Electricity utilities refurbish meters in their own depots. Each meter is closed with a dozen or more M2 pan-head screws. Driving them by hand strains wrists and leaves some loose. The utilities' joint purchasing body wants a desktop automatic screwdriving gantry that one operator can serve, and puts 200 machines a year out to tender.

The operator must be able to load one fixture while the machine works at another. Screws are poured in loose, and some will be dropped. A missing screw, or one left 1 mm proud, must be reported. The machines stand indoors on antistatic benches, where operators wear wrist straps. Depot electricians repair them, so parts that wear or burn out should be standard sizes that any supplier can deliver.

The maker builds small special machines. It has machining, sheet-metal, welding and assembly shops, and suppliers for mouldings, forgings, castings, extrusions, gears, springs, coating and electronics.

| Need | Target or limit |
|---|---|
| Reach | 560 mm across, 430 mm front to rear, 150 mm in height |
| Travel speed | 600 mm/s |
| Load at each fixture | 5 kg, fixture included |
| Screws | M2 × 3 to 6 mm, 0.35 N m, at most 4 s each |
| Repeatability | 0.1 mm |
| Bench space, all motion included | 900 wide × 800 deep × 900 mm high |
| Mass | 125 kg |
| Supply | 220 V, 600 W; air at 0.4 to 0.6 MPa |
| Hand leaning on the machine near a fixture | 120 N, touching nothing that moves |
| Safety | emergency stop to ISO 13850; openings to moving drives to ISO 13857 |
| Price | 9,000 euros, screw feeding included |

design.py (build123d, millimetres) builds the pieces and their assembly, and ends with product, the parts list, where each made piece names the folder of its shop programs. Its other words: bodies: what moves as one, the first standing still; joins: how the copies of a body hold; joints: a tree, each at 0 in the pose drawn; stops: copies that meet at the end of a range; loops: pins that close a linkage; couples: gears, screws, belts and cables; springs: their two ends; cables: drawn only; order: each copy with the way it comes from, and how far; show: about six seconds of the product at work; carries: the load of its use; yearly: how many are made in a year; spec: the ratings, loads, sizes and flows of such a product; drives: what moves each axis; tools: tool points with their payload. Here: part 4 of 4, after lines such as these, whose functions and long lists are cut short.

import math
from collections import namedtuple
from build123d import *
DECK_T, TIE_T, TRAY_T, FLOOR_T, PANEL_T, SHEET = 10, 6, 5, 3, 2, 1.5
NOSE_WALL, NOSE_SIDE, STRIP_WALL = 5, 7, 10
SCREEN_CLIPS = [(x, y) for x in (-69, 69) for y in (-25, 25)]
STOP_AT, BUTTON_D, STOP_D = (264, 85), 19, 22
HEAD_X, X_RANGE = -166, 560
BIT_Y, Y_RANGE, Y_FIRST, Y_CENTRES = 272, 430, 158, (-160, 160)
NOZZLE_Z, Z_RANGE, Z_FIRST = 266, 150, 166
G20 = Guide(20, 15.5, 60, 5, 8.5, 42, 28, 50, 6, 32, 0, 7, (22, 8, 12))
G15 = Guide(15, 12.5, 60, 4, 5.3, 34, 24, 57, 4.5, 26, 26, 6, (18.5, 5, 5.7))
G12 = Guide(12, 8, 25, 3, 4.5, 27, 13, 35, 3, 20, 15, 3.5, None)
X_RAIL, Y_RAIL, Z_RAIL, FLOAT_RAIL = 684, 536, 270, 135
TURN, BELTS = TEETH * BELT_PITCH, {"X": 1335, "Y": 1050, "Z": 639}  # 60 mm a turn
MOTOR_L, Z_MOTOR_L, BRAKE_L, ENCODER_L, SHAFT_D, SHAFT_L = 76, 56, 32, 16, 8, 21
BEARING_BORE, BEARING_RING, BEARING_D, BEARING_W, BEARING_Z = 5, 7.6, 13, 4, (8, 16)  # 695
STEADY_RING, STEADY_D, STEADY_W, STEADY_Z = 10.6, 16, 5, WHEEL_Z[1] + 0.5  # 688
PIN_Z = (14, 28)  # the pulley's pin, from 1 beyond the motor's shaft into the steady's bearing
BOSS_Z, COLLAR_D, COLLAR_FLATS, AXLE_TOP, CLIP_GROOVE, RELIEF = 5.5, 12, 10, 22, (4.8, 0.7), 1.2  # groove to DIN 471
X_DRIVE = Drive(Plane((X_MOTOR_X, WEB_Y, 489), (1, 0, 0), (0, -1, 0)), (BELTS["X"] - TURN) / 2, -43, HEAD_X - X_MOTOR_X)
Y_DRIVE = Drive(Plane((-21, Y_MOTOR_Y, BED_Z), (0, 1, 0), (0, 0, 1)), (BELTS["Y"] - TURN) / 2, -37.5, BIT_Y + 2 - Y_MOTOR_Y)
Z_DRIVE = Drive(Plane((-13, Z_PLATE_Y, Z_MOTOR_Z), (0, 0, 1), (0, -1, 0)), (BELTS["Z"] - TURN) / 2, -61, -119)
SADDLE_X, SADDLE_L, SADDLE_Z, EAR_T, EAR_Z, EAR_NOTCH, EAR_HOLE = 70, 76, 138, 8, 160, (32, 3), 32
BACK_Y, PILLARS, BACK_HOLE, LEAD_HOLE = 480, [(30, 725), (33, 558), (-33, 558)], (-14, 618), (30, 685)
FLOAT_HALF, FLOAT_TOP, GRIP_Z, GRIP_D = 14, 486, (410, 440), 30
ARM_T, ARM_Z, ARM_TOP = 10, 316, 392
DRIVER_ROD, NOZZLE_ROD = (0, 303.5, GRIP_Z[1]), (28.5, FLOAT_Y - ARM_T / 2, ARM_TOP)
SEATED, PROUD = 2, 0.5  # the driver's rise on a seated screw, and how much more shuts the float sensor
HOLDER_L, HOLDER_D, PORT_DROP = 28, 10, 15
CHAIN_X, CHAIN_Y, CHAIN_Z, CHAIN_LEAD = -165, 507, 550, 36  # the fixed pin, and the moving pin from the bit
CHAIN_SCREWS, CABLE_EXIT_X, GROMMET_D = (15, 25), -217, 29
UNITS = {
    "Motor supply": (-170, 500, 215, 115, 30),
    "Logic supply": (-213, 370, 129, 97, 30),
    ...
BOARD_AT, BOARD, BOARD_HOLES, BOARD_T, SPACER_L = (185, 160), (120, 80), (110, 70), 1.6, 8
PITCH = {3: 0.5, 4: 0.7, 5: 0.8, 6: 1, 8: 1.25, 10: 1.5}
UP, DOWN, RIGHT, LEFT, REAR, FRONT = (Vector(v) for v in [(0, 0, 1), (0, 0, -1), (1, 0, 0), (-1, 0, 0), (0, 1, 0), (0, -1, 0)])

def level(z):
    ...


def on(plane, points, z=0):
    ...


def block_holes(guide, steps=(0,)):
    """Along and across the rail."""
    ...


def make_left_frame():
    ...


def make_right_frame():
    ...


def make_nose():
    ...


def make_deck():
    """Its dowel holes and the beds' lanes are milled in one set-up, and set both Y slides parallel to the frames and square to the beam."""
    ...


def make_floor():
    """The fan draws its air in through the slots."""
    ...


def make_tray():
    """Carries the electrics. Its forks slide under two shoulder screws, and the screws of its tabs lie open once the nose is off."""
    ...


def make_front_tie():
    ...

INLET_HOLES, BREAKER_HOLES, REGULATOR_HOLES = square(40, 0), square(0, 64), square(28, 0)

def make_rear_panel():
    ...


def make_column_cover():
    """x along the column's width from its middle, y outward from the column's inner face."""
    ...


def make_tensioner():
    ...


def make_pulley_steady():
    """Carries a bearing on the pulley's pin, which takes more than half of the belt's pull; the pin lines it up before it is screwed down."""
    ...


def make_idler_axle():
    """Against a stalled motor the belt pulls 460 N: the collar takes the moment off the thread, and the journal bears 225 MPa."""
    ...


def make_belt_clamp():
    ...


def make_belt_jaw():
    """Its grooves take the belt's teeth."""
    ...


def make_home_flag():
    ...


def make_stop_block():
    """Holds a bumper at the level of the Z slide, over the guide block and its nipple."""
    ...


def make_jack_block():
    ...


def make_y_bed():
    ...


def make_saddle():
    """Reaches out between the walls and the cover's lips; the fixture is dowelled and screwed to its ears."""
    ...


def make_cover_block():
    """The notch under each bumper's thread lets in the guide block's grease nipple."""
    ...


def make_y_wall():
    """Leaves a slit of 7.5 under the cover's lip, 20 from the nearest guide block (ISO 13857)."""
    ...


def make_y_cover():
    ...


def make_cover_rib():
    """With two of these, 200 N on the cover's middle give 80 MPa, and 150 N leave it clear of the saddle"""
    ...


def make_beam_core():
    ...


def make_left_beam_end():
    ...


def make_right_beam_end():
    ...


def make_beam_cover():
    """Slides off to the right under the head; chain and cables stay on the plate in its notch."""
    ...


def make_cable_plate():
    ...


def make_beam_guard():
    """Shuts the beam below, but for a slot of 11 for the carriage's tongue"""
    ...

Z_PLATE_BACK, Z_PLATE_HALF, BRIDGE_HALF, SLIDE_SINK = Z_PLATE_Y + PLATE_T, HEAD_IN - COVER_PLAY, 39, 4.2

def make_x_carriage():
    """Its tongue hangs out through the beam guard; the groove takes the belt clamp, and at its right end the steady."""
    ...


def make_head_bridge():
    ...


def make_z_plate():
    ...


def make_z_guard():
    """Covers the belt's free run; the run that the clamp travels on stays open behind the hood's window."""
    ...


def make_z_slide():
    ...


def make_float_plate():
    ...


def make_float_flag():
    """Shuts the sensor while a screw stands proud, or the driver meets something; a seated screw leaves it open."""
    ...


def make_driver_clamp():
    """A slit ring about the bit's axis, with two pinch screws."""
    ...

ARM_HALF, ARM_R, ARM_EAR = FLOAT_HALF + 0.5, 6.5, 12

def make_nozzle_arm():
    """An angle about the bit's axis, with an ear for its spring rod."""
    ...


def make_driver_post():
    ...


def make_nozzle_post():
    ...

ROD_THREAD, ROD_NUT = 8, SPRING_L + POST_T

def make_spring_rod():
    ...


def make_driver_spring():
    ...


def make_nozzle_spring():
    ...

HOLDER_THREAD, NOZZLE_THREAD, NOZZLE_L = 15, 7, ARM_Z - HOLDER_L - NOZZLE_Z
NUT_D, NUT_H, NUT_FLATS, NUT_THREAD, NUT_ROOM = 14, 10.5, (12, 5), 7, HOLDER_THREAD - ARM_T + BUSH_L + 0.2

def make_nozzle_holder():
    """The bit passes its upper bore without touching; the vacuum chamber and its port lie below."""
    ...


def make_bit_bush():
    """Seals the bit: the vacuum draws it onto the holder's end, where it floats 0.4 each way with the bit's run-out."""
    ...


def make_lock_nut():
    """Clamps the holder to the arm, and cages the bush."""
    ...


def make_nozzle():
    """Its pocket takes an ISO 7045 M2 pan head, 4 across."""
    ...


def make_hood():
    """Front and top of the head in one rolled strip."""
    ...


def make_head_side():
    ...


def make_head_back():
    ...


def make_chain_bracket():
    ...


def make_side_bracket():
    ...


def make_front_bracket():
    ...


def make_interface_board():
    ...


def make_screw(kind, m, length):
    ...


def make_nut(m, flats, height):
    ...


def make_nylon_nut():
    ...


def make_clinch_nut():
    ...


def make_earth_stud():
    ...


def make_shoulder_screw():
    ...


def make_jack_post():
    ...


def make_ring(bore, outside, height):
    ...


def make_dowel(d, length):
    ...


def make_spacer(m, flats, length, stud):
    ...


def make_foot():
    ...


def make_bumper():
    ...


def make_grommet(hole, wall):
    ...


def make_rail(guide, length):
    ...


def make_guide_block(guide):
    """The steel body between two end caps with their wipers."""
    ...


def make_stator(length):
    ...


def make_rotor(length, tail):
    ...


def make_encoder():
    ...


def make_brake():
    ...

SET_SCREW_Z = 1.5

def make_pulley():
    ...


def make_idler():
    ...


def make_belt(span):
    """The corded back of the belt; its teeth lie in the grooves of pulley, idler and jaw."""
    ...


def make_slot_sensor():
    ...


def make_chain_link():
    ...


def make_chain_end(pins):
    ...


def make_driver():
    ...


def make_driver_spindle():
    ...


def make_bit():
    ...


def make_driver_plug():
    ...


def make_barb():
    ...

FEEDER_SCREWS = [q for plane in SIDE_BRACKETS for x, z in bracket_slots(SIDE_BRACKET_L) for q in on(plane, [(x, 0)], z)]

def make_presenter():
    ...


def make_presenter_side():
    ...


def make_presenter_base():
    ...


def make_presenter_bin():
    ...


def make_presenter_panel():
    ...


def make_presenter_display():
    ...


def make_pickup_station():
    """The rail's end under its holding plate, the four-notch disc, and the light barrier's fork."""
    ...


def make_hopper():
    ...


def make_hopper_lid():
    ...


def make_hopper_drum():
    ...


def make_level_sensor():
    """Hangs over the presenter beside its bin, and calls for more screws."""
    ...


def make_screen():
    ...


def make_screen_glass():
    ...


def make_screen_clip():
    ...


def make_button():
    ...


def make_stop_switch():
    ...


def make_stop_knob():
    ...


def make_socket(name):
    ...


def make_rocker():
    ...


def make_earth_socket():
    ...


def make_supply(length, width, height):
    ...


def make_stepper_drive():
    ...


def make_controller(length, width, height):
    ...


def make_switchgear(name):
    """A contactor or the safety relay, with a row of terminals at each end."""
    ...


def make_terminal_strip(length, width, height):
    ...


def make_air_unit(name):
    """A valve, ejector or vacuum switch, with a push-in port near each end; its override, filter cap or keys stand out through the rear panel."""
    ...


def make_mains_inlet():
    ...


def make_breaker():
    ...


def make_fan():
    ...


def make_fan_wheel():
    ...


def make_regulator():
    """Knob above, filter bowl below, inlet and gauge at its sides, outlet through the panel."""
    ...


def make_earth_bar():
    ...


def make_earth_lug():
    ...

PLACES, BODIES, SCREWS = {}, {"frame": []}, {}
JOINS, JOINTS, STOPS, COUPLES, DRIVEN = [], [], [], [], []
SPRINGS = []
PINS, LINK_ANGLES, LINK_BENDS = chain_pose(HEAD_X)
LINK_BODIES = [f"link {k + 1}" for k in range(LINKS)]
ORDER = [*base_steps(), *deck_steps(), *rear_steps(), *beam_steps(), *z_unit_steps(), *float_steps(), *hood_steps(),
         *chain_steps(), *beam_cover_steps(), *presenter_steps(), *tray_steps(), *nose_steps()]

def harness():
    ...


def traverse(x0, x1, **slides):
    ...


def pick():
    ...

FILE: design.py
def fasten(turns):
    """The standing screw lifts the driver and shuts the float sensor, which opens as the head seats."""
    low, lift = Z_FIRST - NOZZLE_Z, SEATED + 2.6  # on a seated screw the bit stands 2.6 lower in the nozzle
    return [{"move": {"Z": low + lift}, "seconds": 0.35}, {"move": {"Z": low, "nozzle float": lift, "driver float": lift}, "seconds": 0.1},
            {"move": {"driver float": SEATED, "spindle": 360 * turns}, "seconds": 0.45}, {"move": {"Z": 0, "nozzle float": 0, "driver float": 0}, "seconds": 0.35}]


SHOW = [*traverse(HEAD_X, 0, Y1=(0, 60), Y2=(0, 240)), *pick(), *traverse(0, X_RANGE / 2, Y1=(60, 290), Y2=(240, 0)), *fasten(6),
        *traverse(X_RANGE / 2, 0, Y1=(290, 140), Y2=(0, -110)), *pick(), *traverse(0, HEAD_X, Y1=(140, 0), Y2=(-110, 0)), *fasten(12)]

# ---------------------------------------------------------------- pieces

WHITE, BLACK, ALU, STEEL, STAINLESS = "#e6e9e6 paint", "black anodised", "aluminium 6061-T6", "steel DC01", "stainless steel 303"


def thread(male, d, start, end, pitch=None):
    return {"male": male, "d": d, "pitch": pitch or PITCH[d], "from": list(start), "to": list(end)}


def axial(male, d, z0, z1, pitch=None):
    return thread(male, d, (0, 0, z0), (0, 0, z1), pitch)


def taps(points, way, d, depth):
    return [thread(False, d, q, Vector(q) + way * depth) for q in points]


def made(material, finish, *names, **more):
    return {name: {"folder": name.lower().replace(" ", "_"), "material": material, "finish": finish, **more} for name in names}


def part(material, finish, grams=None, threads=None):
    return {key: value for key, value in dict(material=material, finish=finish, grams=grams, threads=threads).items() if value}


def unit(title, parts):
    return {name: {"bought": title, **spec} for name, spec in parts.items()}


def bought(name, title, *spec):
    return unit(title, {name: part(*spec)})


def guide_unit(prefix, title, guide, length, rail_grams, block_grams):
    threads = taps(on(level(guide.height), block_holes(guide)), DOWN, guide.m, guide.thread)
    return {**bought(f"{prefix} rail", f"linear guide {title}, rail {length} long", "steel", "steel", rail_grams),
            **bought(f"{prefix} block", f"linear guide {title}, rail {length} long", "steel", "steel", block_grams, threads)}


STANDARDS = {"Cap": "ISO4762", "Button": "ISO7380", "Countersunk": "ISO10642", "Set": "ISO4026", "Hexagon": "ISO4017"}
PIECES = {
    **made("cast iron", WHITE, "Left frame", "Right frame"),
    **made("aluminium A356", WHITE, "Nose"),
    **made("mild steel S235", WHITE, "Deck", "Floor", "Cover rib"),
    **made("mild steel S235", "zinc steel", "Front tie"),
    **made("mild steel S235", "blackened steel", "Tensioner", threads=[axial(False, 4, BOSS_Z, 0)]),
    **made(STEEL, WHITE, "Rear panel", "Y cover", "Y wall", "Beam cover", "Cable plate", "Beam guard", "Hood", "Head side", "Head back", "Side bracket", "Front bracket"),
    **made(STEEL, "black paint", "Chain bracket"),
    **made(STEEL, "zinc steel", "Home flag", "Float flag", "Z guard"),
    **made("aluminium 5052-H32", "aluminium", "Tray"),
    **made("stainless steel 304", "stainless steel", "Column cover"),
    **made("aluminium 6063-T6", "aluminium", "Beam core", "Y bed"),
    **made(ALU, WHITE, "Left beam end", "Right beam end", "Cover block"),
    **made(ALU, "aluminium", "Saddle", "Pulley steady", "Belt clamp", "Belt jaw", "Stop block", "Jack block", "X carriage", "Z plate", "Float plate", "Driver post", "Nozzle post"),

    **made(ALU, BLACK, "Head bridge", "Z slide"),
    **made(ALU, BLACK, "Driver clamp", threads=taps([(0, DRIVER_ROD[1] - BIT_Y, GRIP_Z[1])], DOWN, 4, 10)),
    **made(ALU, "aluminium", "Nozzle arm", threads=taps([(NOZZLE_ROD[0], NOZZLE_ROD[1] - BIT_Y, ARM_TOP)], DOWN, 4, ARM_EAR)),
    **made("alloy steel 42CrMo4", "blackened steel", "Idler axle", threads=[axial(True, 4, 0.2, BOSS_Z)]),  # from quenched and tempered bar
    **made(STAINLESS, "stainless steel", "Spring rod", threads=[axial(True, 4, -ROD_THREAD, 0), axial(True, 4, ROD_NUT + 7, ROD_NUT)]),
    **made(STAINLESS, "stainless steel", "Nozzle holder", threads=[axial(True, 8, HOLDER_THREAD, 0), axial(False, 6, -HOLDER_L, NOZZLE_THREAD + 2 - HOLDER_L)]),
    **made(STAINLESS, "stainless steel", "Nozzle", threads=[axial(True, 6, NOZZLE_THREAD, 0)]),
    **made(STAINLESS, "stainless steel", "Lock nut", threads=[axial(False, 8, 0, NUT_THREAD)]),
    **made("acetal (POM)", "white plastic", "Bit bush"),
    **made("spring steel", "steel", "Driver spring", "Nozzle spring"),
    **made("FR4", "green plastic", "Interface board"),
    **{name: {"bought": f"{STANDARDS[kind]} M{m}x{length}"} for name, (kind, m, length) in SCREWS.items()},
    "Nut": {"bought": "ISO10511 M4"},
    "Earth stud": {"bought": "STUD M4x10"},
    "Clinch nut": {"bought": "CLINCH M3"},
    "Socket nut": {"bought": "ISO4035 M6"},
    "Frame dowel": {"bought": "ISO2338 5x16"},
    "Bridge dowel": {"bought": "ISO2338 4x32"},
    "Bearing inner ring": {"bought": "BEARING 695"},
    "Bearing outer ring": {"bought": "BEARING 695"},
    "Steady inner ring": {"bought": "BEARING 688"},
    "Steady outer ring": {"bought": "BEARING 688"},
    **bought("Shoulder screw", "shoulder screw with a 5 x 5.5 shoulder and M4 thread", "steel", "blackened steel", 3, [axial(True, 4, -4, 0)]),
    **bought("Jack post", "D-sub jack post 4-40 with M3 stud", "brass", "chrome", 1, [axial(True, 3, -6, 0)]),
    **bought("Foot", "rubber machine foot 36 x 8 with M10 stud", "steel", "black rubber", 25, [axial(True, 10, 16, 0)]),
    **bought("Bumper", "polyurethane bumper 8 x 5 with M4 stud", "TPU", "black rubber", 1, [axial(True, 4, -4, 0)]),
    **bought("Circlip", "circlip DIN 471 5 x 0.6", "spring steel", "blackened steel"),
    **bought("Grommet", "grommet for a 29 hole in 1.5 sheet", "rubber", "black rubber"),
    **bought("Bracket grommet", "grommet for a 29 hole in 2 sheet", "rubber", "black rubber"),
    **bought("Deck grommet", "grommet for an 18 hole", "rubber", "black rubber"),
    **bought("Pillar", "hexagon spacer M4 x 110, male and female", "steel", "zinc steel", 46, [axial(True, 4, -7, 0), axial(False, 4, 110, 102)]),
    **bought("Board spacer", "hexagon spacer M3 x 8, male and female", "brass", "brass", 2, [axial(True, 3, -4, 0), axial(False, 3, SPACER_L, 2)]),
    **guide_unit("X", "EGH15CA", G15, X_RAIL, 860, 150),
    **guide_unit("Y", "EGH20SA", G20, Y_RAIL, 1110, 150),
    **guide_unit("Z", "EGH15CA", G15, Z_RAIL, 340, 150),
    **guide_unit("Float", "MGN12C", G12, FLOAT_RAIL, 88, 34),
    **unit("closed-loop stepper motor NEMA 23, 2 N m, 4 A, 1000-line encoder, shaft 8 x 21", {
        "Motor stator": part("steel", "black paint", 780), "Motor rotor": part("steel", "steel", 340), "Motor encoder": part("ABS", "dark grey plastic", 60)}),
    **unit("closed-loop stepper motor NEMA 23, 1.2 N m, 4 A, 1000-line encoder, shaft 8 x 21, 24 V power-off brake 1 N m", {
        "Z motor stator": part("steel", "black paint", 520), "Z motor rotor": part("steel", "steel", 240),
        "Z motor brake": part("steel", "aluminium", 340), "Z motor encoder": part("ABS", "dark grey plastic", 60)}),
    **bought("Pulley", "timing pulley HTD 3M, 20 teeth, for a 15 belt, bore 8", "aluminium", "aluminium", 14,
             [*taps([(9, 0, SET_SCREW_Z)], LEFT, 4, 5), *taps([(0, 9, SET_SCREW_Z)], FRONT, 4, 5)]),
    **bought("Pulley pin", "ground steel pin 8 h6 x 14", "steel", "steel", 5),
    **bought("Idler", "toothed idler pulley HTD 3M, 20 teeth, for a 15 belt, bored for two 695 bearings", "aluminium", "aluminium", 7),
    **{f"{axis} belt": {"bought": f"timing belt HTD {length}-3M-15 with steel cords", **part("rubber", "black rubber")} for axis, length in BELTS.items()},
    **bought("Slot sensor", "slotted optical sensor, 4 mm slot, 24 V", "ABS", "black plastic", 4),
    **unit("drag chain 14 x 25, bend radius 61", {name: part("PA6", "black plastic") for name in ("Chain link", "Chain fixed end", "Chain moving end")}),
    **unit("brushless screwdriver motor with planetary gears and shut-off clutch, 30 V 60 W, 1000 rpm, 0.7 N m, with 4 mm bit and cord plug", {
        "Driver": part("ABS", "black plastic", 350), "Driver spindle": part("steel", "steel", 62), "Bit": part("steel", "steel", 9),
        "Plug ring": part("brass", "chrome", 6), "Driver plug": part("PVC", "black plastic", 10)}),
    **unit("rotary screw presenter for M2, 15 V 15 W", {
        "Presenter": part("steel", "#e3d3b4 paint", 2050, [thread(False, 4, q, (q.X - math.copysign(7, q.X), q.Y, q.Z)) for q in FEEDER_SCREWS]),
        "Presenter side": part("steel", "#9a9886 paint", 170), "Presenter base": part("ABS", "black plastic", 150), "Presenter bin": part("ABS", "black plastic", 220),
        "Presenter panel": part("PC", "black plastic"), "Presenter display": part("PC", "#f03060 plastic"), "Pickup station": part("steel", "steel")}),
    **unit("drum refill hopper for screws, with level sensor, 15 V 8 W", {
        "Hopper": part("stainless steel 304", "stainless steel", 2200),
        "Hopper lid": part("stainless steel 304", "stainless steel", 260), "Hopper drum": part("steel", "blackened steel", 600), "Level sensor": part("ABS", "black plastic", 50)}),
    **unit("touch screen 5 inch, 24 V 6 W", {
        "Touch screen": part("ABS", "#4c505a plastic", 340, taps(on(level(-NOSE_WALL), SCREEN_CLIPS), UP, 3, 7.5)), "Screen glass": part("glass", "#8fd3dc plastic", 40)}),
    **bought("Screen clip", "panel clip for a touch screen", "steel", "zinc steel"),
    **bought("Push button", "metal push button 19 mm, 24 V", "stainless steel 304", "chrome", 22, [axial(True, BUTTON_D, -16, 0, 1)]),
    **bought("Button nut", "ring nut M19 x 1", "brass", "chrome", 3, [axial(False, BUTTON_D, 0, 3, 1)]),
    **unit("emergency stop switch 22 mm, two break contacts, twist release", {
        "Stop switch": part("PA6", "#f0a010 plastic", 45, [axial(True, STOP_D, -16, 0, 1)]), "Stop knob": part("PA6", "#b01820 plastic", 12)}),
    **bought("Stop nut", "ring nut M22 x 1", "brass", "chrome", 5, [axial(False, STOP_D, 0, 4, 1)]),
    **bought("Serial socket", "D-sub socket, 9 poles, black", "PBT-GF30", "black plastic", 8),
    **bought("Pendant socket", "D-sub socket, 15 poles", "PBT-GF30", "black plastic", 11),
    **bought("Download socket", "D-sub socket, 9 poles, blue", "PBT-GF30", "#1c3c90 plastic", 8),
    **bought("USB socket", "USB panel socket", "steel", "steel", 7),
    **bought("Rocker switch", "two-pole rocker switch 250 V 10 A, snap-in", "PA6", "black plastic", 6),
    **bought("Earth socket", "4 mm socket for a wrist strap, M6", "brass", "chrome", 4, [axial(True, 6, -10, 0)]),
    **bought("Motor supply", "power supply 48 V 350 W", "aluminium", "aluminium", 760),
    **bought("Logic supply", "power supply 24 V 100 W", "aluminium", "aluminium", 340),
    **bought("Feeder supply", "power supply 15 V 35 W", "aluminium", "aluminium", 230),
    **bought("Driver supply", "screwdriver power supply 30 V 60 W, with start input and torque output", "ABS V0", "black plastic", 320),
    **bought("Stepper drive", "closed-loop stepper drive 48 V 5.6 A, with alarm and brake outputs", "aluminium", "black paint", 280),
    **bought("Controller", "DSP motion controller, 4 axes, 24 inputs, 16 outputs, 24 V", "steel", "dark grey paint", 520),
    **bought("Contactor", "contactor 9 A, 20 A at 60 V DC, with mirror contact and 24 V coil with varistor", "PA6 V0", "grey plastic", 220),
    **bought("Safety relay", "two-channel safety relay 24 V 2 W, three guided contacts, monitored reset", "PA6 V0", "yellow plastic", 190),
    **bought("Terminal strip", "barrier terminal strip, 6 ways bridged in pairs, 250 V 15 A", "bakelite", "black plastic", 60),
    **bought("Valve", "solenoid valve 3/2, 24 V 2.5 W", "aluminium", "aluminium", 110),
    **bought("Ejector", "vacuum ejector with silencer and filter", "aluminium", "blue paint", 70),
    **bought("Vacuum switch", "in-line vacuum switch, 24 V", "ABS", "grey plastic", 45),
    **bought("Mains inlet", "mains inlet IEC C14 with filter and 6.3 A fuse, 250 V", "PA6 V0", "black plastic", 70),
    **bought("Breaker", "leakage circuit breaker 230 V 10 A 30 mA", "PA6 V0", "white plastic", 190, taps(on(level(PANEL_T), BREAKER_HOLES), UP, 3, 8)),
    **unit("fan 80 x 25, 24 V 2 W", {"Fan": part("PBT-GF30", "black plastic", 55), "Fan wheel": part("PBT-GF30", "black plastic", 25)}),
    **bought("Regulator", "air filter regulator with gauge, 0.4 to 0.6 MPa", "aluminium", "grey paint", 230, taps(on(level(0), REGULATOR_HOLES), DOWN, 4, 8)),
    **bought("Barb", "barb fitting M3 for a 5 mm tube", "brass", "chrome", 1, [axial(True, 3, -2.4, 0)]),
    **bought("Toothed washer", "toothed lock washer DIN 6798 A4.3", "spring steel", "zinc steel"),
    **bought("Earth bar", "earth bar, 6 ways", "brass", "brass", 45),
    **bought("Earth lug", "earth ring terminal M4", "brass", "brass"),
}


def copies(piece, shape):
    return [place * shape for place in PLACES[piece]]


def screw_copies(kind, m, length):
    return copies(f"{kind} screw M{m}x{length}", make_screw(kind, m, length))


if __name__ == "__main__":
    assembly = Compound(children=[
        *copies("Left frame", make_left_frame()),  # Left frame
        *copies("Right frame", make_right_frame()),  # Right frame
        *copies("Nose", make_nose()),  # Nose
        *copies("Deck", make_deck()),  # Deck
        *copies("Floor", make_floor()),  # Floor
        *copies("Front tie", make_front_tie()),  # Front tie
        *copies("Tensioner", make_tensioner()),  # Tensioner
        *copies("Rear panel", make_rear_panel()),  # Rear panel
        *copies("Y cover", make_y_cover()),  # Y cover
        *copies("Cover rib", make_cover_rib()),  # Cover rib
        *copies("Y wall", make_y_wall()),  # Y wall
        *copies("Beam cover", make_beam_cover()),  # Beam cover
        *copies("Cable plate", make_cable_plate()),  # Cable plate
        *copies("Beam guard", make_beam_guard()),  # Beam guard
        *copies("Hood", make_hood()),  # Hood
        *copies("Head side", make_head_side()),  # Head side
        *copies("Head back", make_head_back()),  # Head back
        *copies("Side bracket", make_side_bracket()),  # Side bracket
        *copies("Front bracket", make_front_bracket()),  # Front bracket
        *copies("Chain bracket", make_chain_bracket()),  # Chain bracket
        *copies("Home flag", make_home_flag()),  # Home flag
        *copies("Float flag", make_float_flag()),  # Float flag
        *copies("Z guard", make_z_guard()),  # Z guard
        *copies("Tray", make_tray()),  # Tray
        *copies("Column cover", make_column_cover()),  # Column cover
        *copies("Beam core", make_beam_core()),  # Beam core
        *copies("Y bed", make_y_bed()),  # Y bed
        *copies("Left beam end", make_left_beam_end()),  # Left beam end
        *copies("Right beam end", make_right_beam_end()),  # Right beam end
        *copies("Cover block", make_cover_block()),  # Cover block
        *copies("Saddle", make_saddle()),  # Saddle
        *copies("Pulley steady", make_pulley_steady()),  # Pulley steady
        *copies("Belt clamp", make_belt_clamp()),  # Belt clamp
        *copies("Belt jaw", make_belt_jaw()),  # Belt jaw
        *copies("Stop block", make_stop_block()),  # Stop block
        *copies("Jack block", make_jack_block()),  # Jack block
        *copies("X carriage", make_x_carriage()),  # X carriage
        *copies("Z plate", make_z_plate()),  # Z plate
        *copies("Float plate", make_float_plate()),  # Float plate
        *copies("Driver post", make_driver_post()),  # Driver post
        *copies("Nozzle post", make_nozzle_post()),  # Nozzle post
        *copies("Head bridge", make_head_bridge()),  # Head bridge
        *copies("Z slide", make_z_slide()),  # Z slide
        *copies("Driver clamp", make_driver_clamp()),  # Driver clamp
        *copies("Nozzle arm", make_nozzle_arm()),  # Nozzle arm
        *copies("Idler axle", make_idler_axle()),  # Idler axle
        *copies("Spring rod", make_spring_rod()),  # Spring rod
        *copies("Nozzle holder", make_nozzle_holder()),  # Nozzle holder
        *copies("Nozzle", make_nozzle()),  # Nozzle
        *copies("Lock nut", make_lock_nut()),  # Lock nut
        *copies("Bit bush", make_bit_bush()),  # Bit bush
        *copies("Driver spring", make_driver_spring()),  # Driver spring
        *copies("Nozzle spring", make_nozzle_spring()),  # Nozzle spring
        *copies("Interface board", make_interface_board()),  # Interface board
        *copies("Nut", make_nylon_nut()),  # Nut
        *copies("Earth stud", make_earth_stud()),  # Earth stud
        *copies("Clinch nut", make_clinch_nut()),  # Clinch nut
        *copies("Socket nut", make_nut(6, 10, 3)),  # Socket nut
        *copies("Shoulder screw", make_shoulder_screw()),  # Shoulder screw
        *copies("Jack post", make_jack_post()),  # Jack post
        *copies("Frame dowel", make_dowel(5, 16)),  # Frame dowel
        *copies("Bridge dowel", make_dowel(4, 32)),  # Bridge dowel
        *copies("Bearing inner ring", make_ring(BEARING_BORE, BEARING_RING, BEARING_W)),  # Bearing inner ring
        *copies("Bearing outer ring", make_ring(BEARING_RING, BEARING_D, BEARING_W)),  # Bearing outer ring
        *copies("Steady inner ring", make_ring(SHAFT_D, STEADY_RING, STEADY_W)),  # Steady inner ring
        *copies("Steady outer ring", make_ring(STEADY_RING, STEADY_D, STEADY_W)),  # Steady outer ring
        *copies("Foot", make_foot()),  # Foot
        *copies("Bumper", make_bumper()),  # Bumper
        *copies("Circlip", make_ring(CLIP_GROOVE[0], 7, 0.6)),  # Circlip
        *copies("Grommet", make_grommet(GROMMET_D, SHEET)),  # Grommet
        *copies("Bracket grommet", make_grommet(GROMMET_D, PANEL_T)),  # Bracket grommet
        *copies("Deck grommet", make_grommet(18, DECK_T)),  # Deck grommet
        *copies("Pillar", make_spacer(4, 8, BACK_Y - Z_PLATE_BACK, 7)),  # Pillar
        *copies("Board spacer", make_spacer(3, 5.5, SPACER_L, 4)),  # Board spacer
        *copies("X rail", make_rail(G15, X_RAIL)),  # X rail
        *copies("X block", make_guide_block(G15)),  # X block
        *copies("Y rail", make_rail(G20, Y_RAIL)),  # Y rail
        *copies("Y block", make_guide_block(G20)),  # Y block
        *copies("Z rail", make_rail(G15, Z_RAIL)),  # Z rail
        *copies("Z block", make_guide_block(G15)),  # Z block
        *copies("Float rail", make_rail(G12, FLOAT_RAIL)),  # Float rail
        *copies("Float block", make_guide_block(G12)),  # Float block
        *copies("Motor stator", make_stator(MOTOR_L)),  # Motor stator
        *copies("Motor rotor", make_rotor(MOTOR_L, 8)),  # Motor rotor
        *copies("Motor encoder", make_encoder()),  # Motor encoder
        *copies("Z motor stator", make_stator(Z_MOTOR_L)),  # Z motor stator
        *copies("Z motor rotor", make_rotor(Z_MOTOR_L, BRAKE_L + 8)),  # Z motor rotor
        *copies("Z motor brake", make_brake()),  # Z motor brake
        *copies("Z motor encoder", make_encoder()),  # Z motor encoder
        *copies("Pulley", make_pulley()),  # Pulley
        *copies("Pulley pin", make_dowel(SHAFT_D, PIN_Z[1] - PIN_Z[0])),  # Pulley pin
        *copies("Idler", make_idler()),  # Idler
        *copies("X belt", make_belt(X_DRIVE.span)),  # X belt
        *copies("Y belt", make_belt(Y_DRIVE.span)),  # Y belt
        *copies("Z belt", make_belt(Z_DRIVE.span)),  # Z belt
        *copies("Slot sensor", make_slot_sensor()),  # Slot sensor
        *copies("Chain link", make_chain_link()),  # Chain link
        *copies("Chain fixed end", make_chain_end(pins=True)),  # Chain fixed end
        *copies("Chain moving end", make_chain_end(pins=False)),  # Chain moving end
        *copies("Driver", make_driver()),  # Driver
        *copies("Driver spindle", make_driver_spindle()),  # Driver spindle
        *copies("Bit", make_bit()),  # Bit
        *copies("Plug ring", make_ring(9, 16, 6)),  # Plug ring
        *copies("Driver plug", make_driver_plug()),  # Driver plug
        *copies("Presenter", make_presenter()),  # Presenter
        *copies("Presenter side", make_presenter_side()),  # Presenter side
        *copies("Presenter base", make_presenter_base()),  # Presenter base
        *copies("Presenter bin", make_presenter_bin()),  # Presenter bin
        *copies("Presenter panel", make_presenter_panel()),  # Presenter panel
        *copies("Presenter display", make_presenter_display()),  # Presenter display
        *copies("Pickup station", make_pickup_station()),  # Pickup station
        *copies("Hopper", make_hopper()),  # Hopper
        *copies("Hopper lid", make_hopper_lid()),  # Hopper lid
        *copies("Hopper drum", make_hopper_drum()),  # Hopper drum
        *copies("Level sensor", make_level_sensor()),  # Level sensor
        *copies("Touch screen", make_screen()),  # Touch screen
        *copies("Screen glass", make_screen_glass()),  # Screen glass
        *copies("Screen clip", make_screen_clip()),  # Screen clip
        *copies("Push button", make_button()),  # Push button
        *copies("Button nut", make_nut(BUTTON_D, 22, 3)),  # Button nut
        *copies("Stop switch", make_stop_switch()),  # Stop switch
        *copies("Stop knob", make_stop_knob()),  # Stop knob
        *copies("Stop nut", make_nut(STOP_D, 27, 4)),  # Stop nut
        *copies("Serial socket", make_socket("Serial socket")),  # Serial socket
        *copies("Pendant socket", make_socket("Pendant socket")),  # Pendant socket
        *copies("Download socket", make_socket("Download socket")),  # Download socket
        *copies("USB socket", make_socket("USB socket")),  # USB socket
        *copies("Rocker switch", make_rocker()),  # Rocker switch
        *copies("Earth socket", make_earth_socket()),  # Earth socket
        *copies("Motor supply", make_supply(*UNITS["Motor supply"][2:])),  # Motor supply
        *copies("Logic supply", make_supply(*UNITS["Logic supply"][2:])),  # Logic supply
        *copies("Feeder supply", make_supply(*UNITS["Feeder supply"][2:])),  # Feeder supply
        *copies("Driver supply", make_supply(*UNITS["Driver supply"][2:])),  # Driver supply
        *copies("Stepper drive", make_stepper_drive()),  # Stepper drive
        *copies("Controller", make_controller(*UNITS["Controller"][2:])),  # Controller
        *copies("Contactor", make_switchgear("Contactor")),  # Contactor
        *copies("Safety relay", make_switchgear("Safety relay")),  # Safety relay
        *copies("Terminal strip", make_terminal_strip(*UNITS["Terminal strip"][2:])),  # Terminal strip
        *copies("Valve", make_air_unit("Valve")),  # Valve
        *copies("Ejector", make_air_unit("Ejector")),  # Ejector
        *copies("Vacuum switch", make_air_unit("Vacuum switch")),  # Vacuum switch
        *copies("Mains inlet", make_mains_inlet()),  # Mains inlet
        *copies("Breaker", make_breaker()),  # Breaker
        *copies("Fan", make_fan()),  # Fan
        *copies("Fan wheel", make_fan_wheel()),  # Fan wheel
        *copies("Regulator", make_regulator()),  # Regulator
        *copies("Barb", make_barb()),  # Barb
        *copies("Toothed washer", make_ring(4.3, 8, 0.5)),  # Toothed washer
        *copies("Earth lug", make_earth_lug()),  # Earth lug
        *copies("Earth bar", make_earth_bar()),  # Earth bar
        *screw_copies("Button", 3, 6),  # Button screw M3x6
        *screw_copies("Button", 3, 8),  # Button screw M3x8
        *screw_copies("Button", 3, 10),  # Button screw M3x10
        *screw_copies("Button", 3, 14),  # Button screw M3x14
        *screw_copies("Button", 4, 6),  # Button screw M4x6
        *screw_copies("Button", 4, 8),  # Button screw M4x8
        *screw_copies("Button", 4, 10),  # Button screw M4x10
        *screw_copies("Button", 4, 35),  # Button screw M4x35
        *screw_copies("Button", 5, 12),  # Button screw M5x12
        *screw_copies("Cap", 3, 8),  # Cap screw M3x8
        *screw_copies("Cap", 3, 10),  # Cap screw M3x10
        *screw_copies("Cap", 3, 16),  # Cap screw M3x16
        *screw_copies("Cap", 3, 25),  # Cap screw M3x25
        *screw_copies("Cap", 4, 8),  # Cap screw M4x8
        *screw_copies("Cap", 4, 12),  # Cap screw M4x12
        *screw_copies("Cap", 4, 14),  # Cap screw M4x14
        *screw_copies("Cap", 4, 16),  # Cap screw M4x16
        *screw_copies("Cap", 4, 20),  # Cap screw M4x20
        *screw_copies("Cap", 4, 40),  # Cap screw M4x40
        *screw_copies("Cap", 5, 16),  # Cap screw M5x16
        *screw_copies("Cap", 5, 35),  # Cap screw M5x35
        *screw_copies("Cap", 6, 20),  # Cap screw M6x20
        *screw_copies("Countersunk", 3, 6),  # Countersunk screw M3x6
        *screw_copies("Countersunk", 3, 12),  # Countersunk screw M3x12
        *screw_copies("Countersunk", 4, 16),  # Countersunk screw M4x16
        *screw_copies("Countersunk", 5, 20),  # Countersunk screw M5x20
        *screw_copies("Countersunk", 6, 20),  # Countersunk screw M6x20
        *screw_copies("Hexagon", 4, 16),  # Hexagon screw M4x16
        *screw_copies("Set", 4, 5),  # Set screw M4x5
    ])

product = {
    "name": "Desktop screwdriving gantry with two Y slides",
    "yearly": 200,
    "pieces": PIECES,
    "bodies": BODIES,
    "joins": JOINS,
    "joints": JOINTS,
    "stops": STOPS,
    "couples": COUPLES,
    "loops": [{"between": [LINK_BODIES[-1], "head"], "at": [PINS[-1][0], CHAIN_Y, PINS[-1][1]], "axis": [0, 1, 0]}],
    "springs": SPRINGS,
    "drives": DRIVEN,
    "tools": [{"on": "Nozzle-1", "at": [HEAD_X, BIT_Y, NOZZLE_Z], "payload_kg": 0.01},  # one screw
              *[{"on": f"Saddle-{k + 1}", "at": [x, BIT_Y, EAR_Z], "payload_kg": 5} for k, x in enumerate(Y_CENTRES)]],
    "carries": [{"on": [f"Saddle-{k}"], "newtons": 75} for k in (1, 2)],  # fixture, work and the bit's thrust
    # 220 V, 3 A: fused inlet, leakage breaker, rocker switch, terminal strip. Earth goes to the rear panel's stud and the bar on the floor,
    # and from the bar to a lug of its own on each frame, the deck, the tray and the nose.
    # 48 V, 7.3 A, motor supply, broken on the DC side by both contactors: four stepper drives of 5.6 A, each with a motor cable (d 5) and an encoder cable (d 4).
    # Each drive's signal cable (d 4) brings step, direction and enable, and takes its alarm to the controller; any alarm halts all axes.
    # 30 V, 2 A, driver supply behind both contactors: the driver, by its five-core cord (d 6); start and torque signals go to the controller.
    # 15 V, 2.4 A, feeder supply behind both contactors: presenter and hopper; the presenter's ready signal goes to the controller.
    # 24 V, 4.2 A, logic supply: the interface board, and from it controller, screen, fan, valve, safety relay, contactor coils and Z brake (0.25 A).
    # Controller inputs: four home sensors, the float sensor, the vacuum switch and four buttons, each by a lead of d 3; four drive alarms, and READY.
    # Stop: each break contact is one channel of the safety relay, which also sees a short between them. Two of its contacts hold a contactor each,
    # and the third feeds the Z brake. It closes only on the reset button at the upper left, through both contactors' mirror contacts.
    # The Z brake opens only while the stop is reset, the Z drive's brake output reports torque, and the controller asks for it.
    "cables": harness(),
    "order": ORDER,
    "show": SHOW,
    "spec": {"size": [710, 698, 740], "grams": 105000, "volts": 220, "watts": 600,
             "flows": [{"of": "air", "bar": 0.8, "in": [HEAD_X, BIT_Y, NOZZLE_Z + 1], "out": [HEAD_X - HOLDER_D / 2 - 7, BIT_Y, ARM_Z - PORT_DROP], "bore": 1}]},  # 0.8 bar under the air outside, not over it
}
